**Product**
A driverless, battery-electric weeding robot. It straddles a vegetable bed and hoes between the crop rows.

**Who and why**
Growers can't find people for hand weeding. Our buyer is an integrator who fits out each machine for one farm, then adds his own tools, camera pole and display.

**Work**
- Drive at 4 km/h while hoeing, and climb 10 % on soft soil.
- Run 4 hours at a mean 2 kW from 48 V.
- Four tool places 400 mm apart. The first farm's narrow beds need tools in the inner two only.
- Hoeing depth adjustable from 0 to 60 mm; each tool follows the ground by ±60 mm.
- Raise the tools at least 180 mm clear of the soil, with 150 kg extra on the toolbar.

**Site**
- Wheel paths on 1.5 to 2.0 m centres, reset on the farm with hand tools.
- At 1.5 m, a free crop strip of 1.1 m between the wheels; crops up to 400 mm tall.
- Headlands 5 m deep.
- Tunnel doors: no higher than 1.85 m, display included.
- Trailer: no more than 1,100 kg with the hoe.

**Must fit**
- Tools that clamp to a 76.2 mm square bar.
- A 24 mm camera pole.
- A 19 inch display, 450 by 275 by 30 mm, VESA 75, standing upright on top.

**Handling, environment, safety**
- One person takes the whole implement off without a crane, and it stands by itself.
- Rain, mud, dust and hosing down.
- Nobody stays in the field with it: safety functions to ISO 13849-1 PL d, machine to ISO 18497.

**Volume and cost**
- 20 a year.
- €45,000 to make, with no more than €10,000 of tooling in all.

# The design

**What the field asks of it**

I plan 800 kg for the robot and 125 kg for the hoe. I assume 8 % rolling resistance and 250 N draught a share.

- Pull on the slope: 925 × 9.81 × (0.10 + 0.08) + 2 × 250 = 2.13 kN.
- Power on the level: (925 × 9.81 × 0.08 + 500) × 1.11 m/s / 0.75 = 1.8 kW. With the electronics, this agrees with the 2 kW.
- Rear wheel, hoe raised with 150 kg extra: (400 + 125 × 2,075/1,280 + 150 × 1,970/1,280) / 2 = 417 kg, or 4.1 kN.
- Side force at that wheel on rough ground, at 0.4 of its load: 1.64 kN.

**Straddling the bed and turning on 5 m**

| Option | At the brief's limits | Result |
|---|---|---|
| Front wheels steer, to 50° | 6.7 m turning circle on 2.0 m paths | too big for the headland |
| Skid steering | needs 0.7 × 925 × 9.81 × 0.64 = 4.1 kNm; peak drive gives 2.6 on 1.5 m paths | can't turn |
| **All four wheels steer and drive** | turns on the spot in 4.0 m | chosen |
| Legs inboard of the tyres | 0.84 m crop strip | too narrow |
| **Legs outboard** | 1.26 m | chosen |
| Hoe under the belly | about 2.0 m high | won't pass the door |
| **Hoe behind** | 1.68 m | chosen |
| Lead-acid, half discharged | about 1,270 kg | too heavy |
| **Lithium iron phosphate** | 925 kg | chosen |
| Moulded hood | I expect its mould alone to break the tooling limit | lost on cost |
| **Welded sheet hood** | no mould | chosen |

On the spot, the wheels stand at 41° at the narrowest track. The lock is ±80°, so the robot can also crab across to the next bed.

**A leg that reaches over its tyre**

The kingpin stands on the tyre's centre plane, so drive force doesn't twist the steering. A bridge runs over the tyre to an outboard channel, which holds the axle and, with its cover, encloses the chain.

The kingpin is 40 mm at its shoulder, 816 mm above the ground: 1.64 kN × 816 mm / 6,283 mm³ = 213 MPa. A knock of twice that force gives 426 MPa, beyond S355. So it is quenched and tempered 42CrMo4 with a 4 mm fillet. Kingpin and axle each turn in a housing of the same design, with two 32008 taper rollers and two lip seals.

**Drive and steering torque**

- Wheel: an 800 W motor, 32:1 gearbox and 16:40 chain give 80:1 and 175 Nm steady. Four wheels pull 4 × 175 / 0.29 = 2.41 kN, against 2.13.
- Chain: at 250 Nm peak it carries 250 / 0.081 = 3.1 kN. The drive slides up 13 mm to take up wear, so there is no tensioner.
- Steering at a standstill, with friction 0.7 and an effective contact radius of 80 mm: 0.7 × 4,090 × 0.08 = 229 Nm. The worm drive gives 200 steady and 300 peak, and holds without power.
- Crank and link: at full lock the 180 mm crank has only 180 × cos 80° = 31 mm of lever, so 300 Nm puts 9.6 kN in the link. A bushed journal above the crank shares this with the gearbox.

**Changing the track by hand**

Each corner rides on a 76.2 mm square sleeve over a 63.5 mm cross beam, with shimmed bronze pads. An M16 screw moves it 300 mm, in 150 turns of a socket; three screws clamp it. At the widest track the wheel's load and side force together give (4.09 kN × 840 mm + 1.64 kN × 892 mm) / 26,100 mm³ = 188 MPa in the beam beside the frame rail.

**Lifting without pressing down**

Two lower arms and a top link carry an A-frame. A 10 kN electric screw actuator pulls the top link on at least 90 mm of lever; I rate the lift at 890 Nm. The lowest 38° of swing raises the toolbar 168 mm: 275 × 9.81 × 0.168 / 0.663 = 683 Nm on average. I estimate the peak near 780 Nm.

The actuator's pin runs in a 50 mm slot, so on level ground it can't press the hoe into the soil.

The hoe hooks over the two lower pins, and one top pin locks it. Three folding stands carry it when it is off.

**Tools that follow the soil**

Each unit hangs on 150 mm parallel links with ±32° of swing. A gauge wheel on a cranked screw sets its depth. A 4 mm shear pin lets a blocked shank swing back, at an estimated 1.5 kN.

One M12 bolt clamps each unit to the toolbar through a strap. At 80 Nm it pulls 33 kN: 33,000 × 26 / 1,513 = 570 MPa in the strap. That calls for wear steel.

On narrow beds the outer units would run in the wheel paths, so they are pinned up and carry no shanks.

**Making twenty a year**

| Pieces | Material | Process | What it asks |
|---|---|---|---|
| Frame, sleeves, toolbar, stands | S355 box tube | sawn, welded | straight members |
| Lugs, arms, links, brackets | S355 plate | laser | pivot holes of welded groups finished after welding |
| Leg channel, battery tray, headstocks | S235 | laser, bent | open sections |
| Hood | DC01, 1.5 mm | laser, bent; roof rolled | flat or singly curved faces |
| Panels, deck | aluminium 5052 | laser | flat sheets |
| Kingpin, axle, seal sleeves | 42CrMo4 | turned | seats cut in one chucking |
| Housings, hubs | S355 | turned | round forms |
| Hitch and hoe pins | C45; arm pivot pins S355 | turned | shoulders on the hitch's nutted pins, so nuts pinch no lug |
| Shares, shanks, clamp straps | wear steel 450 HB | laser | flat profiles |
| Safety board | FR4 | board line | own sealed box |

Motors, gearboxes, bearings, wheels, batteries and controls are bought.

**Power, cables and people nearby**

Three 66 Ah modules hold 3 × 48 × 66 = 9.5 kWh. Power passes a 150 A fuse, an isolator and two contactors. One hybrid cable serves each leg; a hanging loop pays out with the track and a bow over the leg steers.

A safety controller reads four stop buttons, two scanners and the wheel and steering encoders. The rear scanner stands on the roof's edge to look over the hoe.

The display stands in a channel sunk into the roof. On the roof itself it would reach 1.88 m.

**Assembly and service**

Weld and coat first. Then build the slides onto the beams, raise each leg into its housing and pin its link. Hitch, electrics deck and hood follow; the loaded battery tray comes up from below. It comes down again on a lift table.

**Check against the brief**

- 4 km/h: not shown. 3,000 / 80 × 2π × 0.29 × 0.06 = 4.1, before tyre squash and slip, which may take only 2 %. Once they are measured, the axle sprocket must lose teeth to suit, and the pull be summed again.
- 4 h at 2 kW: not shown for cold or aged batteries; 4.75 h nominal leaves 16 % for both. The supplier's usable capacity must set their size.
- 10 % slope: to be tested; the soil figures are assumed.
- Paths of 1.5 to 2.0 m: met, 1.45 to 2.05 m. Strip of 1.1 m: met, 1.26 m.
- Crop height of 400 mm: met between the wheels; about 430 mm under the hoe's frame at full depth with the links level. Outside the tyres the legs come down to 195 mm above the ground and need 0.22 m free of taller crops. If neighbouring beds share a wheel path at 1.5 m, the next strip begins (1.5 − 1.1) / 2 = 0.20 m from the path's middle, and the leg reaches 0.12 + 0.22 = 0.34 m. Question to the buyer: do crops taller than 195 mm stand there? If so, the leg must reach 0.14 m less far out.
- Tool places: met, four at 400 mm, with shares on the inner two.
- Depth of 60 mm: met, 71 mm. Following by ±60 mm: met, ±79 mm with the links set level.
- Raised clearance of 180 mm: met, 214 mm under the gauge wheels. Lifting the extra 150 kg: to be tested; the margin is thin.
- Headland of 5 m: met, 4.0 m. Height of 1.85 m: met, 1.68 m.
- Mass of 1,100 kg: met on plan at 925 kg; to be weighed.
- Bar: met, 76.2 mm square. Pole: met, 24 mm in a 25.35 mm bore. Display: met, on a VESA 75 stand tilted 12° from upright.
- One-person unhitching, standing alone, wet work and hosing: to be tested. PL d: to be worked out for each safety function from its category, failure rates and diagnostics, then validated. ISO 18497: not met close behind the hoe, as said below; the rest to be tested.
- €45,000: not costed; bought parts, shop hours and welding jigs have to be priced before release. Stock sections, laser plate and bought drives serve it. Tooling: not costed; no piece needs a mould or die of its own.

What I don't accept:
- The rear scanner sees a low object close behind the hoe only in part, and there is no bumper. Before release, a third safety scanner must be added at the hoe's rear and tested to find that ground clear, with the hoe up or down, before the robot reverses or turns. Three things have to be worked out: a place and tilt that keep that ground in its view, although full lift tips the hoe's rear up by 14°; a cable that follows the lift and unplugs at the hitch; and what the safety controller allows with the hoe off. The model doesn't have this third scanner yet.
- Hard side loads on a share, from about 1.5 kN by estimate, may open the clamped link joints. The peak side load has to be worked out, and the hoe pins' end faces widened to hold it.

A trade-off I accept:
- The hitch takes only implements built for it, not ISO 730 ones.

design.py (build123d, millimetres) builds the pieces and their assembly, and ends with product, the parts list, where each made piece names the folder of its shop programs. Its other words: bodies: what moves as one, the first standing still; joins: how the copies of a body hold; joints: a tree, each at 0 in the pose drawn; stops: copies that meet at the end of a range; loops: pins that close a linkage; couples: gears, screws, belts and cables; rolls: how it runs on the floor; springs: their two ends; cables: drawn only; order: each copy with the way it comes from, and how far; show: about six seconds of the product at work; along: threaded on before the wire is fixed; digs: goes into the ground; yearly: how many are made in a year; spec: the ratings, loads, sizes and flows of such a product; drives: what moves each axis; tools: tool points with their payload. Part 1 of 5:

FILE: design.py
"""Battery-electric inter-row hoeing robot: four steered and driven wheel legs, a rear lift and a four-unit hoe.

x points to the rear, y to the robot's right, z up; the origin lies on the ground midway between the axles.
"""
from functools import cache
from math import acos, asin, atan2, cos, degrees, dist, hypot, pi, radians, sin, sqrt, tan

from build123d import *


# ---- Stock (inch gauges); box tubes are (width, height, wall)
T09, T15, T19, T3, T5, T6, T8, T10, T13, T16 = 0.91, 1.52, 1.9, 3.04, 4.76, 6.35, 7.94, 9.53, 12.7, 15.88
BEAM, SLEEVE, RAIL = (63.5, 63.5, 7.94), (76.2, 76.2, 4.76), (50.8, 76.2, 4.76)
BOX50, BOX38, BOX32, GUIDE = (50.8, 50.8, 3), (38.1, 38.1, 2.8), (31.75, 31.75, 3.2), (38.1, 38.1, 2.4)
BAR, TOOL_TUBE, HITCH_TUBE = (76.2, 76.2, 4.76), (50.8, 63.5, 3), (63.5, 63.5, 4.76)
RUN, PILOT_PLAY, TUBE_PLAY = 0.05, 0.1, 1.2  # of a journal in its bush, a pilot in its bored seat, and a raw tube in a cut hole
HOLE22, HOLE16, HOLE12 = 22.2, 16.2, 12.2  # for pins through welded lugs
RIVET_HOLE, RIVET_HEAD, RIVET_THREAD = 11, 1.5, (6.5, 16.5)  # M8 rivet nuts, wherever a wall is too thin to tap
GLAND_D, SMALL_GLAND_D, GLAND_PLAY = 32, 16, 0.3
WASHER = {8: (8.4, 16, 1.6), 12: (13, 24, 2.5), 16: (17, 30, 3)}  # bore, outside, thickness

# ---- Stance
WHEELBASE, TRACK, TRACK_SLIDE, STEER = 1280, 1450, 300, 80
AXLE_X, KING_Y = WHEELBASE / 2, TRACK / 2
TYRE_R, TYRE_W, LUGS, RIM_R = 290, 236, 14, 152.4
WHEEL_PCD, WHEEL_PILOT, WHEEL_BOLTS = 140, 94, 5  # 12 inch implement rim, five M14

# ---- Frame
BEAM_SHIFT = (SLEEVE[0] - BEAM[0]) / 2 - SLEEVE[2]  # the clamps hold a beam against its sleeves' top and inner walls
BEAM_X, BEAM_Z, BEAM_HALF = AXLE_X - BEAM_SHIFT, 892, 650
WEAR_PAD, PAD_PLAY, PAD_SCREWS, PAD_SINK, LEAD_IN = (50, 15.875), 0.3, (-12, 12), 0.6, (2.5, 30)  # the lead-in: its length along the slide, and its angle
BEAM_HEAD, HEAD_CHAMFER, HEAD_WELD, SADDLE_HALF = SLEEVE[0] - 2 * SLEEVE[2] - PAD_PLAY - T6 - T09, 3.5, 3.5, 95
BEAM_TOP, BEAM_BOTTOM = BEAM_Z + BEAM[1] / 2, BEAM_Z - BEAM[1] / 2
RAIL_Y, RAIL_FRONT, RAIL_REAR = 160, -1000, 740
RAIL_Z, RAIL_TOP = BEAM_TOP + RAIL[1] / 2, BEAM_TOP + RAIL[1]
TIES_X = (RAIL_FRONT + RAIL[0] / 2, 385)
TRAY_X, TRAY_Y, TRAY_Z, TRAY_TOP, BEARER_X, BEARER_HALF = 265, 575, 684, 865, 283, 545
TRAY_FLOOR, BEARER_BOTTOM = TRAY_Z + T3, BEAM_TOP - BOX50[1]
TRAY_HANGER_Y, TRAY_BOLTS, TRAY_GAP = 495, [(s * 16, 835) for s in (-1, 1)], 3  # shims of 0 to 6 fill the gap at each bolt
HANGER_SLOT, HANGER_BOTTOM, HANGER_LEAD = (15, 12), 806, (10, 30)  # the lead-in: its height and its angle
CABLE_EXIT = (334, 468)  # the gland that holds a leg's cable
BATTERY, BATTERY_Y, BATTERY_FEET = (500, 240, 250), (-335, 0, 335), 200
WINDOW_Z, BATTERY_SOCKET, BATTERY_PLUG = TRAY_Z + 90, (36, 10), (44, 48)  # each plug stands out through a window of the tray
DECK, DECK_SCREWS = (716, 900), [(x, y) for x in (-165, 165) for y in (-RAIL_Y, RAIL_Y)]
DECK_Z = RAIL_TOP + RIVET_HEAD
DECK_TOP = DECK_Z + T6
PORT_X, SENSOR_Y = 338, 118
STEERING_PORTS, SENSOR_PORTS = [(x * PORT_X, y * 65) for x in (-1, 1) for y in (-1, 1)], [(-PORT_X, -SENSOR_Y), (-PORT_X, SENSOR_Y)]
SCANNER_Z, CAMERA_Z, SENSOR_PITCH = 790, 865, 50

# ---- Hood (inner surface)
HOOD_Y, HOOD_BOTTOM, NOSE_BOTTOM = 578.5, 678, (806, 880)
CREASE, SHOULDER = ((-858, 1239), (857, 1424)), 45
ROOF_X, ROOF_Z, ROOF_R = 380, 1490, 3600
NOSE_X, CHANNEL_Y = -1110, 300
REAR = ((965, 495), (1050, 277))
OPENING_Z, OPENING_R, NOTCH_Z, OPENING_LIP = 1122, 130, 1265, 12
CHANNEL_Z, CHANNEL_MOUTH, CHANNEL_X = 1290, 1125, (-520, 540, 600)
ARCH_Z, SLEEVE_NOTCH = 862, (50, 938)
FRONT_ARCH = ((SLEEVE_NOTCH[0] - AXLE_X, ARCH_Z, 8), (-338, ARCH_Z, 100), (-270, HOOD_BOTTOM, 10))
REAR_ARCH = ((222, HOOD_BOTTOM, 20), (343, ARCH_Z, 80), (AXLE_X - SLEEVE_NOTCH[0], ARCH_Z, 8))
TRIM_GRIP, TRIM_PROUD, TRIM_LIP = 9, 2, 1.5  # rubber edge trim
PANEL = ((-146, 966), (463, 966), (463, 1332), (-140, 1263))
PANEL_SCREWS = ((-67, 979), (394, 979), (-63, 1258), (395, 1311))
FRONT_PANEL, FRONT_PANEL_Z = (540, 160), 1030
FRONT_SCREWS = [(y * (FRONT_PANEL[0] / 2 - 14), FRONT_PANEL_Z + z * (FRONT_PANEL[1] / 2 - 14)) for y in (-1, 1) for z in (-1, 1)]
TAB_SCREW, POST_SCREW, HOOP_X, HOOP_SCREWS_Z = (-AXLE_X, 965), (158, 883), 700, (984, 1336)
HOOD_SCREWS = (TAB_SCREW, POST_SCREW, *[(HOOP_X, z) for z in HOOP_SCREWS_Z])
FRAME_Y, HOOP_TOP = HOOD_Y - RIVET_HEAD, 1385
POST_Y = FRAME_Y - BOX32[0] / 2
STOP_BUTTON, REAR_STOP_Z, STOP_HOLE = (-407, 1001), 1360, 22.3
RESET_Z = 1280  # under the right rear stop button, in sight of hitch and hoe
FITTINGS, FITTING_Z = {"Isolator": (0, 3), "Charging socket": (260, 4)}, 1110  # sunk into the right panel: x, and terminals
FITTING_RIM, DISH, FITTING_DEPTH = (200, 180, 3), (156, 136, 34), 80
FITTING_SCREWS = [(x * (FITTING_RIM[0] / 2 - 12), y * (FITTING_RIM[1] / 2 - 12)) for x in (-1, 1) for y in (-1, 1)]
REAR_SCANNER, SCANNER_PORT_X = (170, 1490), 985  # (y, z) on the roof's rear edge, from where it sees over the hoe at any lift
EYE_Z = (1035, 1113)
DISPLAY, DISPLAY_X, DISPLAY_TILT, DISPLAY_KNEE, DISPLAY_RISE, VESA = (450, 275, 30), 290, 12, 130, 120, 75  # VESA 75
DISPLAY_Y, DISPLAY_FEET = -15, (-32, -92)
ANTENNA_X, ANTENNA_STUD = 780, (20, 16)

# ---- Leg: origin on the ground under the kingpin, y pointing inboard
CASE_X, CASE_BACK, CASE_SIDE, CASE_FACE, CASE_FLAT = 113, -140, -298, -331, 39
CASE_BOTTOM, CASE_TOP, CHANNEL_DEPTH = 195, 850, 75
COVER_SCREWS = [(CASE_BACK - 55, z) for z in (300, 760)]
WEB_OUT = CASE_BACK - T6
BRIDGE_Z, BRIDGE_END, GUSSET_X, GUSSET_BOTTOM, GUSSET_TOE = 798, 112, 62, 640, 618
BRIDGE_TOP, GUARD_SCREW = BRIDGE_Z + T13, (95, 720)
DOUBLER, LEG_RIB = (190, 170), 40  # they take the wheel's and the gussets' moments across the web to its flanges
MOTOR_SOCKET, SOCKET_D, PLUG_D, LEG_PLUG, MOTOR_LEAD_Z = (40, 778), 25, 23, (26, 14, 70), 750  # the plug: across, and its ends from the web
GLAND = (MOTOR_SOCKET[0], -262)
KING_FLANGE, KING_PCD, KING_PILOT, KING_FILLET = (112, 12), 88, 58, 4
# Bearing housing of kingpin and axle, with two taper rollers 32008
BEARING, SEAL, CUP_GRIP = (40, 68, 19), (55, 68, 8), 0.04
HOUSING_D, HOUSING_H, HOUSING_PILOT, HOUSING_FLANGE, HOUSING_PCD = 78, 84, (76, 5), (120, 12), 98
BEARING_LOW, BEARING_HIGH = SEAL[2] - HOUSING_PILOT[1], HOUSING_H - SEAL[2]  # the outer faces of the pair
SHIM, SEAL_SLEEVE_L = (40, 50, 0.5), 39.2
NUT30, KEY, KEY_DEPTH = (30, 1.5), (12, 8, 36), 5  # key DIN 6885 A
HOUSING_Y = CASE_BACK + T13
HUB_Y, HUB_NOSE, HUB_FLANGE, HUB_LENGTH = HOUSING_Y + BEARING_HIGH, 20, (170, 14), 42
RIM_Y, DISC = HUB_Y + HUB_NOSE + HUB_FLANGE[1], 4
SPROCKET_Y, SPROCKET_HUB, PINION_HUB = HOUSING_Y + BEARING_LOW - SEAL_SLEEVE_L, (100, 45), (50, 35)
KEYS_Y = (HUB_Y + HUB_LENGTH / 2, SPROCKET_Y - 20)
# Wheel drive: 32:1 gearbox and 92 links of 08B-2 chain, 80:1 in all; the whole drive is drawn up in slots to take up 2% of wear
CHAIN_PITCH, TEETH, GEARBOX_RATIO, MOTOR_Z, TAKE_UP = 12.7, (16, 40), 32, 693.5, 13
TEETH_W, TOOTH_W, CHAIN_W = 21, 7, 31
CHAIN_Y, MOTOR_Y, MOTOR_TAB, DRAW_Y = SPROCKET_Y - TEETH_W / 2, CASE_BACK + T6, 72, -116
PITCH_R = [CHAIN_PITCH / 2 / sin(pi / n) for n in TEETH]
TOOTH_TIP, CHAIN_HALF = 3.5, 6
MOTOR_PILOT, MOTOR_PCD, MOTOR_SHAFT = 80, 100, 25
GEARBOX_L, MOTOR_L, BRAKE_L, ENCODER_L = 95, 100, 32, 18

# ---- Track slide and steering: x toward the middle of the robot, y inboard
SLEEVE_Z = BEAM_TOP + SLEEVE[2] - SLEEVE[1] / 2
SHELF_TOP = SLEEVE_Z - SLEEVE[1] / 2
SHELF_Z, SHOULDER_Y, SLEEVE_END, RIB_X = SHELF_TOP - T13, 63, 530, 62
SLEEVE_START, CLAMPS_Y, SIDE_CLAMP_Y, WELD_NUT = SHOULDER_Y + T10, (450, 495), 490, (19, 9.5, 12)
TRACK_STOP_Y, TRACK_SLOT = 112, 18.4
TRACK_SCREW, TRACK_ROD, TRACK_PITCH, SCREW_BRACKET_Y = (135, 848), (27, 612), 2, 60  # at (x, z); its ends and its bracket from the robot's middle
CRANK_AT, STEER_ARM, DOG_LEG, CRANK_LOBES = (80, 425), 180, 28, (36, 21)  # a parallelogram
DRIVE_POST_Y, DRIVE_TOP, LOCK_PIN, LEG_STOP_R, OVERRUN = 370, 775, 19.05, 92, 3  # the stops of crank and leg stand 3 degrees past full lock
DRIVE_Z, CABLE_EYE, EYE_TURN = DRIVE_TOP - T13, (-92, 912), 45  # the eye is turned about the kingpin, toward the cable arm
CABLE_ARM, CABLE_ARM_AT, CABLE_ARM_DROP = (268, 25), (122, 874), (55, 60)  # reach and width; at (y, z); length and angle of its end
P_CLIP, P_CLIPS_X = (16, 9.5, 1.6), (175, 286)  # its loop from the screw and over the arm, and its tab
JOURNAL, CRANK_EAR = (25, 28, 39), 32  # the crank's upper journal: bore, its depth, height
TRACK_PLATE_START, TRACK_PLATE_HALF, LINK_SPIGOT = -66, 46, (16, 12)
LINK_L, LINK_ANGLE = hypot(*CRANK_AT), degrees(atan2(CRANK_AT[1], CRANK_AT[0]))
ARM_AT = (STEER_ARM * sin(radians(LINK_ANGLE)), -STEER_ARM * cos(radians(LINK_ANGLE)))
WORM_PCD, WORM_PILOT, WORM_SQUARE, WORM_H, WORM_OFFSET, WORM_TAIL = 95, 60, 27, 100, 69, 215
BUSH20, BUSH22, BUSH35 = (20, 23, 30, 1.5), (22, 25, 33, 1.5), (35, 39, 47, 2)  # bore, outside, flange, its thickness
CAP_T, PIN_HEAD, WIDE_WASHER = 7, 6, {8: (8.4, 23, 4), 10: (10.5, 30, 2.5), 12: (13, 37, 3)}

# ---- Hitch (x, z): a low A-frame for the maker's own implements, which hook over its lower pins
LOW_PIVOT, HITCH_PIN, TOP_PIVOT, MAST_PIVOT, TOP_PIN = (835, 560), (1050, 600), (840, 850), (1040, 937), (1115, 932)
FOOT_Y, HOOK_PLAY, HOOK, TOP_PIN_D, LIFT = 343, 3, (22.6, 40, 22), 19, (-38, 60)  # the hook: its slot, its mouth and its depth
LUG_R, LUG_ANGLE, LUG_SLOT, ANCHOR = 140, 66, (50, 16.4), (410, 1035)  # the slot: the pin's travel in it, and its width
LUG = (TOP_PIVOT[0] + LUG_R * cos(radians(LUG_ANGLE)), TOP_PIVOT[1] + LUG_R * sin(radians(LUG_ANGLE)))
SLOT_END = (LUG[0] + LUG_SLOT[0], LUG[1])
HITCH_BEAM, CHEEK_Y, HANGER_Y = (770, 738), 405, 160
GAP, WIDE_GAP = 0.5, 1.5  # end play between narrow lugs; between those of wide weldments, shims take up the rest
TOP_LINK_Y = 20.5
TOWER_Y = TOP_LINK_Y + T10 + BUSH22[3] + GAP
HEAD_OUT, HEAD_IN = FOOT_Y - HOOK_PLAY, FOOT_Y - HOOK_PLAY - T10
ARM_Y = FOOT_Y + T13 + BUSH22[3] + WIDE_GAP
BOSS_Y = ARM_Y + T16 + BUSH22[3] + WIDE_GAP
ARM_L, TORQUE_TUBE = dist(LOW_PIVOT, HITCH_PIN), 80
MAST_X, MAST_FOOT_Z, MAST_HEAD_Z, MAST_TIE_Z = 990, 625, 905, 660
APEX_OUT, EAR_PLAY = TOWER_Y + T10, 6  # each side of the mast's head: the hooks' play, and the error of the headstock's bends and welds
EAR_IN = APEX_OUT + EAR_PLAY
MAST_SLOPE = atan2(MAST_HEAD_Z - MAST_FOOT_Z, FOOT_Y - APEX_OUT)
MAST_LEG_CUTS, MAST_TIE_CUTS = (degrees(MAST_SLOPE),) * 2, (90 - degrees(MAST_SLOPE), degrees(MAST_SLOPE) - 90)
HEAD_KNEES, HEAD_TIE, HEAD_STAY, HEAD_WINDOW, STAY_D = (775, 872), (1185, 640), (1217, 732), (1122, 846), 25.4
STAND_Y, STAND_L, STAND_HEEL, STAND_PIN_Y = 306, 535, 14, 80  # two parking stands lie folded along the headstock's tie
REAR_STAND, REAR_STAND_L, REAR_HEEL, REAR_LOCK = (1520, 595), 486, 48, 90  # the third lies folded forward under them
REAR_SWING, REAR_MITRE, STAND_STOP, BRACE_Y = 110, 16, (15.875, 54), BOX32[0] / 2 + 1
STAND_X = (BOX38[0] + BOX32[0]) / 2 + WASHER[12][2]
CLIP_WIRE = 4
HEAD_BACK, HEAD_NECK, THROAT_R, BRACE_TOP = 1160, (1135, 1235), 20, (862, 912)
POLE_SOCKET, POLE_SCREW_Z, POLE_X = (885, 1050), 930, HEAD_BACK + T13 + BOX32[1] / 2
FLAG_BIG, FLAG_SMALL = (27, 36), (21, 28)  # radius, and the reach of the tail's screw

# ---- Hoe: the bracket about the toolbar's centre, the carrier about its upper pivot (x, z)
TOOLBAR, TOOLBAR_HALF = (1330, 698), 660
UNITS_Y, PARKED, WORKING, FLOAT = (-600, -200, 200, 600), 22, -22, 32
UNIT_POSE = (PARKED, WORKING, WORKING, PARKED)
UPPER, DROP, HOE_LINK, HOE_LINK_W = (95, 2), (-53, -115), 150, 50
LOWER = (UPPER[0] + DROP[0], UPPER[1] + DROP[1])
PLATE_Y, PIVOT_BOSS, HOE_BOLT, HOE_BOLT_HOLE = GUIDE[0] / 2, (34.925, 64), (14, 110), 14.5
LINK_Y = PIVOT_BOSS[1] / 2 + BUSH22[3] + 0.3
LINK_OUT = LINK_Y + T10
STOP_PIN, SPRING_PIN, PARK_D, SPRING_INSET = (15.875, 92), 8, 12, 0.24
CLAMP_Z, CLAMP_BLOCK_X = 57, -33
NOSE_SPACER = (12.7, 19.05, 2 * PLATE_Y)
NOSE_PIN, SPARE_HOLES = (-BAR[0] / 2 - T16 - NOSE_SPACER[1] / 2, -62), ((79, 38), (-36, -76))
RAKE, GUIDE_TOP, GUIDE_L, GUIDE_SLOT = 25, (72, 15), 250, 10.4
GAUGE_R, GAUGE_W, GAUGE_AXLE, GAUGE_CLEAR = 140, 100, 20, 158
STEM_TOP, STEM_SCREW, DEPTH, DEPTH_PITCH = 135, 146, (0, 80), 2
CRANK_HUB, CRANK_R, CRANK_ROD, CRANK_ROD_Z, CRANK_PIN_Z = (22, 68), 115, 9.525, 57, 16
CRANK_Z, STEADY_SCREWS = T6 + 0.3, [(-55, y) for y in (-10, 10)]
FACE_X, TUBE_Z, TUBE_END, HOLDER_HOLES = 49, -175, 340, (120, 190, 260)
TUBE_START, FACE_BOLTS, RIB_AT = FACE_X + 2 * T6, [(y, z) for y in (-37, 37) for z in (-105, -212)], 100
UNIT_HOLDER, PEG, PEG_X, SADDLE, CHEEK_GAP = (0, 1, 1, 0), (8, 20), 25, (50, 5), 0.2
PAD_Z = TUBE_Z - TOOL_TUBE[1] / 2 - T13
TEE_Z = T13 + TOOL_TUBE[1] + SADDLE[1]
SHANK_BOLT, SHARE_BEVEL, SHARE_PITCH = 76, 25, 5  # the share stays point-down over the whole of the lift's range
SHEAR_PIN, SHEAR_ARM = (4, 26), 48  # it lets the shank swing back at 1.5 kN on the share
SHARE_Z = 1
TEE_POST, TEE_BAR, TEE_BAR_Z = (23.812, 62), (8, 100), 48  # the post is a hexagon: run up by its bar, drawn to 40 Nm by a spanner

# ---- Electrics on the deck: (length, width, height), sockets, places
MODULES = {
    "Traction drive": ((140, 100, 50), 5, [(x, y) for x in (-250, 250) for y in (-385, 385)]),
    "Steering drive": ((110, 80, 40), 8, [(-250, 0), (250, 0)]),
    "Lift driver": ((80, 60, 32), 4, [(260, 110)]),
    "Main fuse": ((80, 44, 36), 4, [(-240, -250)]),
    "Charge fuse": ((80, 44, 36), 2, [(-250, -190)]),
    "Contactor": ((56, 56, 64), 4, [(-80, -235), (40, -235)]),
    "Distributor": ((160, 80, 44), 14, [(215, -250)]),
    "Control fuse": ((50, 26, 24), 2, [(-250, 130)]),
    "Converter": ((130, 80, 44), 8, [(-250, 255)]),
    "Safety controller": ((220, 70, 40), 20, [(0, -385)]),
    "Vehicle controller": ((150, 110, 40), 6, [(-20, 245)]),
    "Receiver": ((100, 80, 32), 3, [(210, 255)]),
    "Vision computer": ((200, 110, 60), 4, [(0, 385)]),
}
EAR, FOOT_T, SOCKET, SOCKET_PITCH = 9, 4, (17, 10), 20
BOARD, BOARD_T, BOARD_RISE = (120, 90), 1.6, 15
BOARD_HOLES = [(x * (BOARD[0] / 2 - 5), y * (BOARD[1] / 2 - 5)) for x in (-1, 1) for y in (-1, 1)]
BOARD_BOX, BOX_WALL, BOX_LID = (190, 120, 56), 3, 6
BOX_EARS = [(0, y * (BOARD_BOX[1] / 2 + EAR)) for y in (-1, 1)]
LID_SCREWS = [(x * (BOARD_BOX[0] / 2 - 7), y * (BOARD_BOX[1] / 2 - 7)) for x in (-1, 1) for y in (-1, 1)]
# Plugs on the board's short edges, each facing a gland of its box: the side along x, the place along y, poles
BOARD_PLUGS = {"supply": (-1, 18, 2), "safety": (-1, -18, 6), "controller": (1, 18, 3), "drives": (1, -18, 5)}
PLUG_RISE = BOARD_RISE + BOARD_T + 4


# ================================================================ modelling helpers
def polar(origin, length, angle, across=0.0):
    """The point that lies length along a line at angle from origin, and across to its left."""
    c, s = cos(radians(angle)), sin(radians(angle))
    return origin[0] + length * c - across * s, origin[1] + length * s + across * c


def heading(a, b):
    return degrees(atan2(b[1] - a[1], b[0] - a[0]))


def ring(pcd, count=4, start=45, centre=(0, 0)):
    return [polar(centre, pcd / 2, start + 360 * k / count) for k in range(count)]


def outline(*corners):
    """A sketch through corners (x, y), or (x, y, radius) where they are rounded."""
    if sum(a[0] * b[1] - b[0] * a[1] for a, b in zip(corners, corners[1:] + corners[:1])) < 0:
        corners = corners[::-1]
    runs = []
    for before, corner, after in zip(corners[-1:] + corners[:-1], corners, corners[1:] + corners[:1]):
        way = heading(before, corner)
        turn = (heading(corner, after) - way + 180) % 360 - 180
        radius = corner[2] if len(corner) == 3 else 0
        start = polar(corner, -radius * tan(radians(abs(turn) / 2)), way)
        runs.append([polar(start, 2 * radius * sin(radians(abs(turn) * part / 2)), way + turn * part / 2) for part in (0, 0.5, 1)])
    edges = []
    for run, following in zip(runs, runs[1:] + runs[:1]):
        if dist(run[0], run[2]) > 1e-6:
            edges.append(Edge.make_three_point_arc(*run))
        edges.append(Edge.make_line(run[2], following[0]))
    return Sketch([Face(Wire(edges))])


def lobes(*discs):
    """A sketch round discs (x, y, radius) that are listed anticlockwise, joined by their tangents."""
    with BuildSketch(mode=Mode.PRIVATE) as sketch:
        corners = []
        for a, b in zip(discs, discs[1:] + discs[:1]):
            way = heading(a, b) - degrees(acos((a[2] - b[2]) / dist(a[:2], b[:2])))
            corners.append((polar(a, a[2], way), polar(b, b[2], way), way))
        with BuildLine():
            for (start, end, way), (after, _, next_way), disc in zip(corners, corners[1:] + corners[:1], discs[1:] + discs[:1]):
                Line(start, end)
                ThreePointArc(end, polar(disc, disc[2], way + (next_way - way) % 360 / 2), after)
        make_face()
    return sketch.sketch


def edging(path, left, right):
    """A band along a path of corners (x, y[, radius]), that reaches so far to its left and to its right."""
    ways = [heading(a, b) for a, b in zip(path, path[1:])]

    def flank(across):
        corners = []
        for corner, before, after in zip(path, ways[:1] + ways, ways + ways[-1:]):
            turn = (after - before + 180) % 360 - 180
            radius = corner[2] - across * turn / abs(turn) if turn else 0
            corners.append((*polar(corner, -across * tan(radians(turn / 2)), before, across), max(radius, 0)))
        return corners

    return outline(*flank(-right), *flank(left)[::-1])


def holes(d, *centres):
    with Locations(*centres):
        Circle(d / 2, mode=Mode.SUBTRACT)


def slot(a, b, width):
    with Locations(((a[0] + b[0]) / 2, (a[1] + b[1]) / 2)):
        SlotCenterToCenter(dist(a, b), width, rotation=heading(a, b), mode=Mode.SUBTRACT)


def drill(d, depth, way, *mouths):
    """Holes of the open part that start at mouths and run depth along way."""
    for mouth in mouths:
        add(Solid.make_cylinder(d / 2, depth, Plane(mouth, z_dir=way)), mode=Mode.SUBTRACT)


def block(x, y, z, mode=Mode.ADD):
    """A box between the limits x, y and z."""
    add(Solid.make_box(x[1] - x[0], y[1] - y[0], z[1] - z[0], Plane((x[0], y[0], z[0]))), mode=mode)


def turned(*profile, mode=Mode.ADD):
    """Revolves the half section (radius, z[, corner radius]) about z into the open part."""
    revolve(Plane.XZ * outline(*profile), Axis.Z, mode=mode)


def plate(thickness):
    """Extrudes the pending sketch to a plate about z = 0."""
    extrude(amount=thickness / 2, both=True)


def bevel(edge, z, angle):
    """Grinds the open part along an edge in (x, y): the metal on its left rises from z at that angle, or falls if it is negative."""
    normal = (*polar((0, 0), sin(radians(angle)), heading(*edge) - 90), cos(radians(angle)))
    split(bisect_by=Plane((*edge[0], z), z_dir=normal), keep=Keep.BOTTOM if angle > 0 else Keep.TOP)


def tube(section, start, end, lean=(0, 0)):
    """A box tube along x; lean tilts the two saw cuts, in degrees toward +x at the top."""
    w, h, wall = section
    with BuildSketch(Plane.YZ.offset(start - h), mode=Mode.PRIVATE) as sketch:
        RectangleRounded(w, h, 1.5 * wall)
        RectangleRounded(w - 2 * wall, h - 2 * wall, 0.5 * wall, mode=Mode.SUBTRACT)
    extrude(sketch.sketch, amount=end - start + 2 * h, dir=(1, 0, 0))
    for x, angle, keep in ((start, lean[0], Keep.TOP), (end, lean[1], Keep.BOTTOM)):
        split(bisect_by=Plane((x, 0, 0), z_dir=(cos(radians(angle)), 0, -sin(radians(angle)))), keep=keep)


class Fold:
    """A bent sheet whose underside runs through corners (x, z), with its bends along y."""

    def __init__(self, thickness, radius, *corners):
        self.t, self.r, self.corners = thickness, radius, corners
        self.k = 0.38 if radius <= thickness else 0.43 if radius <= 3 * thickness else 0.5
        self.ways = [heading(a, b) for a, b in zip(corners, corners[1:])]
        self.starts, self.bends = [0.0], []  # each leg's first corner in the blank; (middle, allowance, angle)
        for k, (before, after) in enumerate(zip(self.ways, self.ways[1:])):
            angle = (after - before + 180) % 360 - 180
            setback = (radius + thickness * (angle > 0)) * tan(radians(abs(angle) / 2))
            allowance = radians(abs(angle)) * (radius + self.k * thickness)
            tangent = self.starts[k] + dist(corners[k], corners[k + 1]) - setback
            self.bends.append((tangent + allowance / 2, allowance, angle))
            self.starts.append(tangent + allowance - setback)
        self.length = self.starts[-1] + dist(*corners[-2:])

    def at(self, leg, x=None, z=None):
        """Where the point of a leg with that x or z lies in the blank."""
        corner, way = self.corners[leg], radians(self.ways[leg])
        return self.starts[leg] + ((x - corner[0]) / cos(way) if z is None else (z - corner[1]) / sin(way))

    def plane(self, leg):
        x, z = polar(self.corners[leg], -self.starts[leg], self.ways[leg])
        c, s = polar((0, 0), 1, self.ways[leg])
        return Plane((x, 0, z), x_dir=(c, 0, s), z_dir=(-s, 0, c))

    def form(self, blank, lip=0.0, mode=Mode.ADD):
        """Adds the blank, bent, to the open part; lip thickens it on both faces."""
        limits = [-1, *[s + side * width / 2 for s, width, _ in self.bends for side in (-1, 1)], self.length + 1]
        solids = []
        for leg, (a, b) in enumerate(zip(limits[::2], limits[1::2])):
            band = Face.make_rect(b - a, 6000, Plane(((a + b) / 2, 0, 0)))
            solids += [self.plane(leg).offset(-lip) * Solid.extrude(face, (0, 0, self.t + 2 * lip)) for face in (blank & band).faces()]
        for leg, (s, width, angle) in enumerate(self.bends):
            x, axis_z = s - width / 2, self.t + self.r if angle > 0 else -self.r
            for span in (blank & Edge.make_line((s, -3000), (s, 3000))).edges():
                section = Face.make_rect(span.length, self.t + 2 * lip, Plane((x, span.center().Y, self.t / 2), x_dir=(0, 1, 0), z_dir=(1, 0, 0)))
                solids.append(self.plane(leg) * Solid.revolve(section, abs(angle), Axis((x, 0, axis_z), (0, -angle, 0))))
        add(solids[0].fuse(*solids[1:], tol=1e-4), mode=mode)


# ================================================================ frame: welded, black
TRACK_STOPS = [(s * (KING_Y - TRACK_STOP_Y), -BEAM_SHIFT, -BEAM[1] / 2) for s in (-1, 1)]


def make_cross_beam():
    """y points to the robot's middle."""
    with BuildPart() as part:
        tube(BEAM, T16 - BEAM_HALF, BEAM_HALF - T16)
        drill(12, 10, (0, 0, 1), *TRACK_STOPS)
    return part.part


HEAD_EDGES = [[polar((0, 0), BEAM_HEAD / 2, way, s * BEAM[0]) for s in (-1, 1)] for way in (0, 90, 180, 270)]
HEAD_BEVELS = [(edge, T16 / 2 - LEAD_IN[0], 90 - LEAD_IN[1]) for edge in HEAD_EDGES[:2]] + [(edge, HEAD_WELD - T16 / 2, -45) for edge in HEAD_EDGES]
HEAD_HOLES, PAD_THREAD = {(1, 0, 0): [(-BEAM_HEAD / 2, at, 0) for at in PAD_SCREWS], (0, 1, 0): [(at, -BEAM_HEAD / 2, 0) for at in PAD_SCREWS]}, (11, 13)  # tapped, and drilled
PAD_BEVEL = (((WEAR_PAD[0], WEAR_PAD[1] / 2), (-WEAR_PAD[0], WEAR_PAD[1] / 2)), T6 - LEAD_IN[0] * tan(radians(LEAD_IN[1])), LEAD_IN[1])
PAD_CONE = 2.24 * 4 + 2 * PAD_SINK


def beam_head_outline():
    half, c = BEAM_HEAD / 2, HEAD_CHAMFER
    with BuildSketch(mode=Mode.PRIVATE) as sketch:
        Rectangle(2 * half, 2 * half)
        chamfer(sketch.vertices(), c)
        holes(12, (0, 0))
    return sketch.sketch


def make_beam_head():
    """Closes the beam; its seams lie in chamfers and are dressed flush. Two edges lead into the sleeve and the other two carry wear pads: the leg's moment rests on these, and not on the clamp screws."""
    with BuildPart() as part:
        with BuildSketch():
            add(beam_head_outline())
        plate(T16)
        for ground in HEAD_BEVELS:
            bevel(*ground)
        for way, mouths in HEAD_HOLES.items():
            drill(4, PAD_THREAD[0], way, *mouths)
            drill(3.3, PAD_THREAD[1], way, *mouths)
    return part.part


def make_wear_pad():
    """Runs in the sleeve's bore; its bevelled edge goes in first, and its other edge butts on the beam's end."""
    with BuildPart() as part:
        with BuildSketch():
            Rectangle(*WEAR_PAD)
        extrude(amount=T6)
        with Locations(*[(x, 0, T6) for x in PAD_SCREWS]):
            CounterSinkHole(4.5 / 2, PAD_CONE / 2, counter_sink_angle=90)
        bevel(*PAD_BEVEL)
    return part.part


def make_pad_shim():
    with BuildPart() as part:
        with BuildSketch():
            RectangleRounded(WEAR_PAD[0], WEAR_PAD[1] - 1, 1)
            holes(4.5, *[(x, 0) for x in PAD_SCREWS])
        plate(T09)
    return part.part


def make_rail_saddle():
    """Rings a cross beam and lies along a rail's inner face; about the beam's middle."""
    half, top = BEAM[0] / 2, BEAM[1] / 2 + RAIL[1] - 10
    with BuildPart() as part:
        with BuildSketch():
            add(outline((-half - 14, -half - 14, 14), (half + 14, -half - 14, 14), (SADDLE_HALF, half + 10, 20), (SADDLE_HALF, top, 15), (-SADDLE_HALF, top, 15), (-SADDLE_HALF, half + 10, 20)))
            with Locations((0, -TUBE_PLAY / 2)):
                RectangleRounded(BEAM[0] + TUBE_PLAY, BEAM[1] + TUBE_PLAY, 10, mode=Mode.SUBTRACT)
        plate(T8)
    return part.part


def make_screw_bracket():
    """Takes the thrust of a track screw; x runs from the kingpin toward the robot's middle."""
    (x, z), face = TRACK_SCREW, BEAM_SHIFT + BEAM[0] / 2
    with BuildPart() as part:
        with BuildSketch():
            add(outline((face, BEAM_TOP - 10), (face, BEAM_BOTTOM), (-15, BEAM_BOTTOM), (-15, BEAM_BOTTOM - 16, 6), (x + 22, z - 22, 20), (x + 22, z + 20, 20), (face + 20, BEAM_TOP - 10, 10)))
            holes(16.5, TRACK_SCREW)
        plate(T13)
    return part.part


def make_frame_rail():
    with BuildPart() as part:
        tube(RAIL, RAIL_FRONT, RAIL_REAR)
        drill(RIVET_HOLE, 10, (0, 0, -1), *[(x, 0, RAIL[1] / 2) for x, _ in DECK_SCREWS[::2]])
    return part.part


def sawn(section, half, lean=(0, 0)):
    with BuildPart() as part:
        tube(section, -half, half, lean)
    return part.part


def rod(d, length):
    with BuildPart() as part:
        Cylinder(d / 2, length)
    return part.part


def make_frame_tie():
    return sawn(RAIL, RAIL_Y - RAIL[0] / 2)


def make_battery_bearer():
    return sawn(BOX50, BEARER_HALF)


def make_side_rail():
    return sawn(BOX32, TRAY_X - 12)


def make_front_hoop():
    return sawn(BOX32, FRAME_Y - T5)


def make_hoop_top():
    return sawn(BOX32, FRAME_Y - BOX32[0])


def make_hitch_beam():
    return sawn(HITCH_TUBE, CHEEK_Y)


def make_outrigger():
    with BuildPart() as part:
        tube(BOX32, RAIL_Y + RAIL[0] / 2, FRAME_Y - BOX32[0])
    return part.part


def make_side_post():
    with BuildPart() as part:
        tube(BOX32, TRAY_FLOOR + BOX32[1], POST_SCREW[1] + 25)
        drill(RIVET_HOLE, 10, (0, 0, -1), (POST_SCREW[1], 0, BOX32[1] / 2))
    return part.part


def make_hoop_post():
    with BuildPart() as part:
        tube(BOX32, RAIL_Z - 21, HOOP_TOP)
        drill(RIVET_HOLE, 10, (0, 0, -1), *[(z, 0, BOX32[1] / 2) for z in HOOP_SCREWS_Z])
    return part.part


def make_hood_tab():
    with BuildPart() as part:
        with BuildSketch():
            add(outline((-22, -20, 8), (22, -20, 8), (22, 72, 4), (-22, 72, 4)))
            holes(RIVET_HOLE, (0, 0))
        plate(T5)
    return part.part


HANGER_BEVEL = (((-40, HANGER_BOTTOM), (40, HANGER_BOTTOM)), T8 / 2 - HANGER_LEAD[0] * tan(radians(HANGER_LEAD[1])), HANGER_LEAD[1])


def tray_hanger_outline():
    with BuildSketch(mode=Mode.PRIVATE) as sketch:
        add(outline((-33, HANGER_BOTTOM, 10), (33, HANGER_BOTTOM, 10), (33, BEARER_BOTTOM), (-33, BEARER_BOTTOM)))
        with Locations(*TRAY_BOLTS):
            RectangleRounded(*HANGER_SLOT, 4, mode=Mode.SUBTRACT)
    return sketch.sketch


def make_tray_hanger():
    """Its bevel leads the tray in, and its slots take the weldment's tolerance. With three plugs, two hood screws and its bolts out, the tray comes down on a lift table."""
    with BuildPart() as part:
        with BuildSketch():
            add(tray_hanger_outline())
        plate(T8)
        bevel(*HANGER_BEVEL)
    return part.part


def make_cable_bracket():
    """About its gland; its tail lies on a battery bearer."""
    tail = BEARER_X - 15 - CABLE_EXIT[0]
    with BuildPart() as part:
        with BuildSketch():
            add(outline((tail, -27, 4), (27, -27, 22), (27, 27, 22), (tail, 27, 4)))
            holes(GLAND_D + GLAND_PLAY, (0, 0))
        plate(T6)
    return part.part


TRAY_FOLD = Fold(T3, 4, (-TRAY_X, TRAY_TOP), (-TRAY_X, TRAY_Z), (TRAY_X, TRAY_Z), (TRAY_X, TRAY_TOP))


def blank_battery_tray():
    fold = TRAY_FOLD
    with BuildSketch() as blank:
        add(outline((0, -TRAY_Y, 10), (fold.length, -TRAY_Y, 10), (fold.length, TRAY_Y, 10), (0, TRAY_Y, 10)))
        with Locations(*[(fold.at(leg, z=WINDOW_Z), y) for leg in (0, 2) for y in BATTERY_Y], *[(fold.length / 2, y) for y in BATTERY_Y]):
            RectangleRounded(90, 200, 25, mode=Mode.SUBTRACT)  # lets air in and water out
        holes(9, *[(fold.at(1, x=s * BATTERY_FEET), y) for s in (-1, 1) for y in BATTERY_Y])
    return blank.sketch


def tray_rivets(x):
    return [(x * TRAY_X, s * TRAY_HANGER_Y + y, z) for s in (-1, 1) for y, z in TRAY_BOLTS]


def make_battery_tray():
    with BuildPart() as part:
        TRAY_FOLD.form(blank_battery_tray())
        for x in (-1, 1):
            drill(RIVET_HOLE, T3, (-x, 0, 0), *tray_rivets(x))
    return part.part


def sensor_holes(*heights):
    holes(6.6, *[(s * SENSOR_PITCH / 2, z) for s in (-1, 1) for z in heights])
    holes(20, *[(0, z) for z in heights])


def make_sensor_plate():
    with BuildPart() as part:
        with BuildSketch():
            add(outline((-45, SCANNER_Z - 30, 15), (45, SCANNER_Z - 30, 15), (90, RAIL_TOP - 12, 6), (-90, RAIL_TOP - 12, 6)))
            sensor_holes(SCANNER_Z, CAMERA_Z)
        plate(T5)
    return part.part


def hanger_corners():
    """The edge that lies against the rear cross beam and the hitch beam."""
    half, (x, z) = BEAM[0] / 2, HITCH_BEAM
    return ((x + half - 10, z + half), (x - half, z + half), (x - half, z - half + 10), (x - half - 30, z - half + 10, 8),
            (BEAM_X - half + 10, BEAM_BOTTOM), (BEAM_X + half, BEAM_BOTTOM), (BEAM_X + half, BEAM_TOP - 10))


def make_hitch_tower():
    x, z = TOP_PIVOT
    with BuildPart() as part:
        with BuildSketch():
            add(outline(*hanger_corners(), (x + 32, z + 28, 28), (x + 32, z - 22, 24)))
            holes(HOLE22, TOP_PIVOT)
        plate(T13)
    return part.part


def make_hitch_hanger():
    """Its top is welded under a rail."""
    with BuildPart() as part:
        with BuildSketch():
            add(outline(*hanger_corners(), (BEAM_X + BEAM[0] / 2 + 10, BEAM_TOP), (RAIL_REAR - 5, BEAM_TOP)))
        plate(T10)
    return part.part


def make_hitch_cheek():
    (x, z), (bx, bz) = LOW_PIVOT, HITCH_BEAM
    with BuildPart() as part:
        with BuildSketch():
            add(outline((bx - 42, bz + 42, 8), (x + 58, bz + 42, 30), (x + 58, z - 22, 25), (x - 45, z - 54, 6), (x - 48, bz - 70, 25), (bx - 42, bz - 42, 8)))
            holes(HOLE22, LOW_PIVOT)
            holes(6, (x, z + FLAG_BIG[1]))
        plate(T10)
    return part.part


def make_cheek_boss():
    length = CHEEK_Y - BOSS_Y
    with BuildPart() as part:
        turned((HOLE22 / 2, 0), (21, 0), (22, 1), (22, length - 1), (21, length), (HOLE22 / 2, length))
    return part.part


def make_actuator_lug():
    x, z = ANCHOR
    with BuildPart() as part:
        with BuildSketch():
            add(outline((TIES_X[1] - 20, RAIL_TOP), (TIES_X[1] + RAIL[0] / 2, RAIL_TOP), (TIES_X[1] + RAIL[0] / 2, RAIL_Z), (x + 24, RAIL_Z + 15, 6), (x + 24, z + 24, 22), (x - 24, z + 24, 22)))
            holes(HOLE16, ANCHOR)
        plate(T10)
    return part.part


# ================================================================ track slide and steering
def make_track_sleeve():
    """Its slot faces down, and the track plate closes it. It is telescoping tube with no seam in its bore, which clears the beam by 3 for the tolerances of both."""
    bottom = -SLEEVE[1] / 2
    with BuildPart() as part:
        tube(SLEEVE, SLEEVE_START, SLEEVE_END)
        drill(12, 10, (0, 0, 1), *[(y, 0, bottom) for y in CLAMPS_Y])
        drill(13, SLEEVE[0], (0, 1, 0), (SIDE_CLAMP_Y, -SLEEVE[0] / 2, 0))  # through both walls, to serve either hand
        with BuildSketch(Plane.XY.offset(bottom)):
            with Locations((TRACK_STOP_Y + TRACK_SLIDE / 2, 0)):
                SlotCenterToCenter(TRACK_SLIDE - 0.4, TRACK_SLOT)  # the stop screw's head runs in it
        extrude(amount=10, mode=Mode.SUBTRACT)
    return part.part


def make_track_plate():
    """The leg's lock pin meets its two ears past full lock. A third ear carries the upper bearing of the steering crank, which keeps the link's force from overhanging the gearbox."""
    ear, (u, v), edge = LOCK_PIN / 2 - LEG_STOP_R * cos(radians(STEER + OVERRUN)), CRANK_AT, TRACK_PLATE_HALF
    facet = TRACK_PLATE_START * sqrt(2)  # carries the cable eye
    half = [(TRACK_PLATE_START - facet, TRACK_PLATE_START, 30), (74, facet + 74, 20), (74, ear, 4), (LEG_STOP_R + 12, ear, 4), (LEG_STOP_R + 12, ear + 20, 10), (74, 60, 30), (74, 85, 15), (edge, 125, 30), (edge, SLEEVE_END, 2)]
    steady = [(edge, v - 60, 25), (u + CRANK_EAR, v - 22, 30), (u + CRANK_EAR, v + 22, 30), (edge, v + 60, 25)]
    with BuildPart() as part:
        with BuildSketch():
            add(outline(*half[:-1], *steady, half[-1], *[(-x, y, r) for x, y, r in half[::-1]]))
            holes(HOUSING_PILOT[0] + PILOT_PLAY, (0, 0))
            holes(BUSH35[1], CRANK_AT)
            holes(11, *ring(HOUSING_PCD))
            holes(20, (0, TRACK_STOP_Y))  # passes the stop screw
            holes(12, *[(0, y) for y in CLAMPS_Y])
        plate(T13)
    return part.part


def make_sleeve_collar():
    """Keeps the sleeve's mouth from spreading, and is the nut of the track screw."""
    (x, z), inner, top = TRACK_SCREW, (SLEEVE[0] + TUBE_PLAY) / 2, SHELF_TOP + SLEEVE[1]
    with BuildPart() as part:
        with BuildSketch():
            add(outline((-inner - 14, SHELF_TOP), (-inner, SHELF_TOP), (-inner, top, 5), (inner, top, 5), (inner, SHELF_TOP), (TRACK_PLATE_HALF + 2, SHELF_TOP), (TRACK_PLATE_HALF + 16, z - 14, 8),
                        (x + 18, z - 14, 12), (x + 18, z + 16, 14), (inner + 16, top + 14, 16), (-inner - 14, top + 14, 16)))
            holes(16, TRACK_SCREW)
        plate(T16)
    return part.part


def make_cable_eye():
    """Its gland grips the leg's cable beside the kingpin."""
    (y, z), root = CABLE_EYE, TRACK_PLATE_START
    with BuildPart() as part:
        with BuildSketch():
            add(outline((root, SHELF_Z), (root, z + 26, 24), (y - 26, z + 26, 24), (y - 26, z - 20, 24), (root - 12, SHELF_TOP + 6, 10), (root - 12, SHELF_Z, 4)))
            holes(GLAND_D + GLAND_PLAY, CABLE_EYE)
        plate(T6)
    return part.part


CABLE_ARM_KNEE = (CABLE_ARM[0], CABLE_ARM_AT[1])
CABLE_FOLD = Fold(T6, 9, (SLEEVE[0] / 2, CABLE_ARM_AT[1]), CABLE_ARM_KNEE, polar(CABLE_ARM_KNEE, CABLE_ARM_DROP[0], -CABLE_ARM_DROP[1]))
P_CLIPS_AT = [CABLE_FOLD.at(leg, x=x) for leg, x in enumerate(P_CLIPS_X)]


def blank_cable_arm():
    half = CABLE_ARM[1] / 2
    with BuildSketch() as blank:
        add(outline((0, -half), (CABLE_FOLD.length, -half, 10), (CABLE_FOLD.length, half, 10), (0, half)))
    return blank.sketch


def make_cable_arm():
    """Carries the leg's cable over the steering link in two clips, and lets it down beyond the link's sweep."""
    with BuildPart() as part:
        CABLE_FOLD.form(blank_cable_arm())
        for leg, at in enumerate(P_CLIPS_AT):
            drill(6, T6, CABLE_FOLD.plane(leg).z_dir, CABLE_FOLD.plane(leg).from_local_coords((at, 0, 0)))
    return part.part


def make_drive_post():
    return sawn(HITCH_TUBE, (SHELF_Z - DRIVE_TOP) / 2)


def lock_pin_at(way):
    """The stop that the crank's flank meets, 115 from its shaft, past full lock."""
    taper = asin((CRANK_LOBES[0] - CRANK_LOBES[1]) / STEER_ARM)
    return polar(CRANK_AT, 115, LINK_ANGLE - 90 + way * (STEER + OVERRUN), way * (CRANK_LOBES[0] + LOCK_PIN / 2 - 115 * sin(taper)) / cos(taper))


LOCK_PINS = [lock_pin_at(way) for way in (-1, 1)]
LOCK_PIN_L = BRIDGE_TOP - 1 - DRIVE_Z


def make_drive_plate():
    """The steering gearbox hangs under it, low enough to pass the hood's arch at any track."""
    (x, y), (near, far), post = CRANK_AT, LOCK_PINS, DRIVE_POST_Y
    with BuildPart() as part:
        with BuildSketch():
            add(outline((-42, post - 44, 10), (near[0] - 20, near[1] - 22, 15), (near[0] + 24, near[1] - 22, 20), (x + 60, y - 50, 40), (x + 60, y + 50, 40),
                        (far[0] + 22, far[1] + 22, 20), (far[0] - 22, far[1] + 22, 20), (x - 58, y + 45, 40), (x - 58, post + 42, 8), (-42, post + 42, 10)))
            holes(WORM_PILOT + PILOT_PLAY, CRANK_AT)
            holes(9, *ring(WORM_PCD, centre=CRANK_AT))
            holes(LOCK_PIN + 0.25, *LOCK_PINS)
            holes(14, (0, post))  # vents and drains the post
        plate(T13)
    return part.part


def make_lock_pin():
    return rod(LOCK_PIN, LOCK_PIN_L)


def make_sleeve_end():
    with BuildPart() as part:
        with BuildSketch():
            add(outline((-RIB_X - T6, 0), (RIB_X + T6, 0), (RIB_X + T6, 72, 8), (42, 82, 8), (-42, 82, 8), (-RIB_X - T6, 72, 8)))
        plate(T10)
    return part.part


def make_slide_rib():
    with BuildPart() as part:
        with BuildSketch():
            add(outline((-10, 0), (SHOULDER_Y, 0), (SHOULDER_Y, 62), (SHOULDER_Y - 14, 62, 6), (-10, 10, 6)))
        plate(T6)
    return part.part


def make_bearing_housing():
    """Carries a kingpin or an axle; z = 0 is the flange's face."""
    seat, (pilot, deep), (flange, thick) = (BEARING[1] - CUP_GRIP) / 2, HOUSING_PILOT, HOUSING_FLANGE
    low, high, top = BEARING_LOW + BEARING[2], BEARING_HIGH - BEARING[2], HOUSING_H
    with BuildPart() as part:
        turned((seat + 1, -deep), (pilot / 2 - 0.5, -deep), (pilot / 2, 0.5 - deep), (pilot / 2, 0), (flange / 2 - 1, 0), (flange / 2, 1), (flange / 2, thick - 1),
               (flange / 2 - 1, thick), (HOUSING_D / 2, thick), (HOUSING_D / 2, top - 1), (HOUSING_D / 2 - 1, top), (seat + 1, top), (seat, top - 1),
               (seat, high), (seat - 4, high), (seat - 4, low), (seat, low), (seat, 1 - deep))
        drill(10, thick, (0, 0, 1), *[(x, y, 0) for x, y in ring(HOUSING_PCD)])
    return part.part


SPACER = (46, (BEARING_HIGH - BEARING_LOW - 2 * BEARING[2] - SHIM[2]) / 2)  # 46 is the largest abutment that the cage of a 32008 allows


def make_cone_spacer():
    """Two lie between the cones, and between them, clear of the cages, a pack of shims of 0.5 to 1.2 that is chosen for 0 to 0.05 of end play with the nut tight."""
    bore, r, length = BEARING[0] / 2 + 0.1, SPACER[0] / 2, SPACER[1]
    with BuildPart() as part:
        turned((bore + 0.5, 0), (r - 0.3, 0), (r, 0.3), (r, length - 0.3), (r - 0.3, length), (bore + 0.5, length), (bore, length - 0.5), (bore, 0.5))
    return part.part


def make_seal_sleeve():
    """z = 0 bears on a cone, and the seal runs next to it; its far end spans the kingpin's fillet, or bears on the sprocket."""
    bore, r, end, relief = BEARING[0] / 2 + 0.05, SEAL[0] / 2, -SEAL_SLEEVE_L, KING_FILLET + 0.5
    with BuildPart() as part:
        turned((bore + 0.5, 0), (r - 1, 0), (r, -1), (r, end + 0.3), (r - 0.3, end), (bore + relief, end), (bore, end + relief), (bore, -0.5))
    return part.part

KING_SHOULDER, KING_CAP = SHELF_TOP + BEARING_LOW - SEAL_SLEEVE_L - BRIDGE_Z, SHELF_TOP + HOUSING_H + GAP + CAP_T - BRIDGE_Z
KING_THREAD = (KING_CAP - 1, KING_CAP + 35)


def make_kingpin():
    """Of quenched and tempered bar. z = 0 is the flange's face, which is bolted under the bridge."""
    seat, thread, top = BEARING[0] / 2, NUT30[0] / 2, KING_THREAD[1]
    rim, thick, pilot = KING_FLANGE[0] / 2, KING_FLANGE[1], KING_PILOT / 2
    with BuildPart() as part:
        turned((0, -thick), (rim - 1, -thick), (rim, 1 - thick), (rim, -1), (rim - 1, 0), (pilot, 0), (pilot, KING_SHOULDER - 1), (pilot - 1, KING_SHOULDER),
               (seat, KING_SHOULDER, KING_FILLET), (seat, KING_CAP - 6), (seat - 1, KING_CAP - 5), (thread, KING_CAP - 5), (thread, top - 1.5), (thread - 1.5, top), (0, top))
        drill(11, thick, (0, 0, -1), *[(x, y, 0) for x, y in ring(KING_PCD)])
    return part.part


def make_kingpin_cap():
    """The upper seal runs on its nose."""
    nose, bore, track = SEAL[2] + GAP, BEARING[0] / 2 + 0.05, SEAL[0] / 2
    with BuildPart() as part:
        turned((bore + 0.5, 0), (track - 1, 0), (track, 1), (track, nose), (37, nose), (37, nose + 3), (30, nose + CAP_T), (bore, nose + CAP_T), (bore, 0.5))
    return part.part


def make_steering_crank():
    with BuildPart() as part:
        with BuildSketch():
            add(lobes((0, 0, CRANK_LOBES[0]), (STEER_ARM, 0, CRANK_LOBES[1])))
            Rectangle(WORM_SQUARE, WORM_SQUARE, mode=Mode.SUBTRACT)
            holes(LINK_SPIGOT[0], (STEER_ARM, 0))
        plate(T13)
    return part.part


def make_crank_journal():
    """Sits on the gearbox shaft's pilot, clamps the crank, and turns in the track plate's bush."""
    r, bore, (_, deep, top) = (BUSH35[0] - RUN) / 2, JOURNAL[0] / 2 + 0.015, JOURNAL
    with BuildPart() as part:
        turned((bore + 0.5, 0), (r - 1, 0), (r, 1), (r, top - 1), (r - 1, top), (5.5, top), (5.5, deep), (bore, deep), (bore, 0.5))
    return part.part


def make_drag_link():
    """Its dog-leg clears the kingpin and the crank's shaft at full lock."""
    r = CRANK_LOBES[1]
    half = [(160, 15 - DOG_LEG, 200), (r, r, 30), (-r, r, r - 1), (-r, -r, r - 1), (r, -r, 30), (150, -25 - DOG_LEG, 200)]
    with BuildPart() as part:
        with BuildSketch():
            add(outline(*half, *[(LINK_L - x, y, radius) for x, y, radius in half[::-1]]))
            holes(BUSH20[1], (0, 0), (LINK_L, 0))
        plate(T13)
    return part.part


def shoulder_pin(d, grip, thread, tail, head, spigot=None):
    """A pin that hangs from z = 0, with a head above it (or none) and a threaded tail below its shoulder; a spigot on the tail locates it in a reamed hole."""
    r, t, end = (d - RUN) / 2, thread / 2, -grip - tail
    top = [(0, PIN_HEAD), (head / 2 - 1.5, PIN_HEAD), (head / 2, PIN_HEAD - 1.5), (head / 2, 0), (r, 0)] if head else [(0, T6), (r - 1, T6), (r, T6 - 1)]
    root = [(t, -grip)]
    if spigot:
        fit, foot = spigot[0] / 2 - 0.01, -grip - spigot[1]
        root = [(fit, -grip), (fit, foot + 0.5), (fit - 0.5, foot), (t, foot)]
    with BuildPart() as part:
        turned(*top, (r, 0.5 - grip), (r - 0.5, -grip), *root, (t, end + 1.5), (t - 1.5, end), (0, end))
        if head:
            with Locations(*[(0, s * (PIN_FLATS[head] + head) / 2, PIN_HEAD / 2) for s in (-1, 1)]):
                Box(head, head, PIN_HEAD, mode=Mode.SUBTRACT)  # spanner flats
    return part.part


# Pins: journal, grip, thread, tail, head (0: a flag is welded on). Each nut is drawn against the shoulder, so it pinches no lug.
PINS = {
    "Link pin": (BUSH20[0], T13 + BUSH20[3] + 0.6, 12, 31, 31, LINK_SPIGOT),
    "Arm pivot pin": (22, CHEEK_Y + T10 - ARM_Y + WIDE_GAP, 12, 20, 0),
    "Hitch pin": (22, ARM_Y + T16 + WIDE_GAP - HEAD_IN + HOOK_PLAY, 12, 20, 34),
    "Tower pin": (22, 2 * (TOWER_Y + T13) + GAP, 12, 20, 34),
    "Mast pin": (22, 2 * APEX_OUT + GAP, 12, 20, 34),
    "Actuator pin": (16, 2 * (TOP_LINK_Y + T10) + GAP, 10, 16, 25),
    "Gauge axle": (GAUGE_AXLE, GAUGE_W + 7, 12, 25, 31),
}
PIN_FLATS = {25: 21, 31: 24, 34: 27}


def make_link_pin():
    return shoulder_pin(*PINS["Link pin"])


# ================================================================ leg
CHANNEL_FOLD = Fold(T6, 9, (-CASE_X, CHANNEL_DEPTH), (-CASE_X, 0), (CASE_X, 0), (CASE_X, CHANNEL_DEPTH))
COVER_FOLD = Fold(T19, 2.5, (-CASE_X, -CASE_BACK - 40), (-CASE_X, -CASE_SIDE), (-CASE_FLAT, -CASE_FACE), (CASE_FLAT, -CASE_FACE), (CASE_X, -CASE_SIDE), (CASE_X, -CASE_BACK - 40))
GUARD_FOLD = Fold(T19, 2.5, (-GUSSET_X - T6, BRIDGE_END - 32), (-GUSSET_X - T6, BRIDGE_END + 3), (GUSSET_X + T6, BRIDGE_END + 3), (GUSSET_X + T6, BRIDGE_END - 32))


def blank_leg_channel():
    fold, middle = CHANNEL_FOLD, CHANNEL_FOLD.length / 2
    with BuildSketch() as blank:
        add(outline((0, CASE_BOTTOM + T5), (fold.length, CASE_BOTTOM + T5), (fold.length, CASE_TOP - T5), (0, CASE_TOP - T5)))
        holes(HOUSING_PILOT[0] + 0.4, (middle, TYRE_R))
        holes(11, *ring(HOUSING_PCD, centre=(middle, TYRE_R)))
        slot((middle, MOTOR_Z), (middle, MOTOR_Z + TAKE_UP), MOTOR_SHAFT + 11)
        for x, z in ring(MOTOR_PCD, start=0, centre=(middle, MOTOR_Z)):
            slot((x, z), (x, z + TAKE_UP), 9)
        holes(SOCKET_D + GLAND_PLAY, (middle + MOTOR_SOCKET[0], MOTOR_SOCKET[1]))
    return blank.sketch


def make_leg_channel():
    """The leg's backbone and the back of its chain case; y is the height, z points outboard."""
    with BuildPart() as part:
        CHANNEL_FOLD.form(blank_leg_channel())
        for s in (-1, 1):
            drill(6, T6, (-s, 0, 0), *[(s * CASE_X, z, CASE_BACK - y) for y, z in COVER_SCREWS])
    return part.part


def make_leg_doubler():
    """Welded all round to the web, under the axle's housing."""
    with BuildPart() as part:
        with BuildSketch():
            RectangleRounded(*DOUBLER, 20)
            holes(HOUSING_PILOT[0] + 0.4, (0, 0))
            holes(11, *ring(HOUSING_PCD))
        plate(T13)
    return part.part


def make_leg_rib():
    """Crosses the web under the gussets' toes."""
    half = DOUBLER[0] / 2
    with BuildPart() as part:
        with BuildSketch():
            add(outline((-half, 0), (half, 0), (half, 12, 5), (GUSSET_X + 12, LEG_RIB, 8), (-GUSSET_X - 12, LEG_RIB, 8), (-half, 12, 5)))
        plate(T13)
    return part.part


MOTOR_FOLD = Fold(T6, 9, (-MOTOR_TAB, 0), (MOTOR_TAB + T6, 0), (MOTOR_TAB + T6, DRAW_Y - CASE_BACK + 12))


def blank_motor_plate():
    fold, middle, wide = MOTOR_FOLD, MOTOR_FOLD.at(0, x=0), GUSSET_X - 3
    half = [(0, wide, 30), (middle + 20, wide, 20), (middle + 60, 17, 4), (fold.length, 17, 6)]
    with BuildSketch() as blank:
        add(outline(*half, *[(x, -y, r) for x, y, r in half[::-1]]))
        holes(MOTOR_PILOT + 0.4, (middle, 0))
    return blank.sketch


def make_motor_plate():
    """Slides on the web with the wheel drive and covers its slots; a screw through the bridge draws its tab up. x is the height."""
    with BuildPart() as part:
        MOTOR_FOLD.form(blank_motor_plate())
        drill(9, T6, (0, 0, 1), *[(x, y, 0) for x, y in ring(MOTOR_PCD, start=0)])
        drill(8, T6, (1, 0, 0), (MOTOR_TAB, 0, DRAW_Y - CASE_BACK))
    return part.part


def case_end(hole):
    x, flat = CASE_X - 0.3, CASE_FLAT - 0.1
    with BuildPart() as part:
        with BuildSketch():
            add(outline((-x, CASE_BACK), (-x, CASE_SIDE + 0.2, 3), (-flat, CASE_FACE + 0.3, 3), (flat, CASE_FACE + 0.3, 3), (x, CASE_SIDE + 0.2, 3), (x, CASE_BACK)))
            holes(hole, GLAND)
        plate(T5)
    return part.part


def make_leg_top():
    return case_end(GLAND_D + GLAND_PLAY)


def make_leg_foot():
    return case_end(9)  # drain


def blank_leg_cover():
    fold, step = COVER_FOLD, COVER_FOLD.at(0, z=-CASE_BACK)
    left = [(0, CASE_TOP, 4), (0, 640, 15), (step, 590, 15), (step, CASE_BOTTOM, 4)]
    with BuildSketch() as blank:
        add(outline(*left, *[(fold.length - c[0], *c[1:]) for c in left[::-1]]))
        holes(6.6, *[(fold.at(leg, z=-y), z) for leg in (0, 4) for y, z in COVER_SCREWS])
    return blank.sketch


def make_leg_cover():
    with BuildPart() as part:
        COVER_FOLD.form(blank_leg_cover())
    return part.part
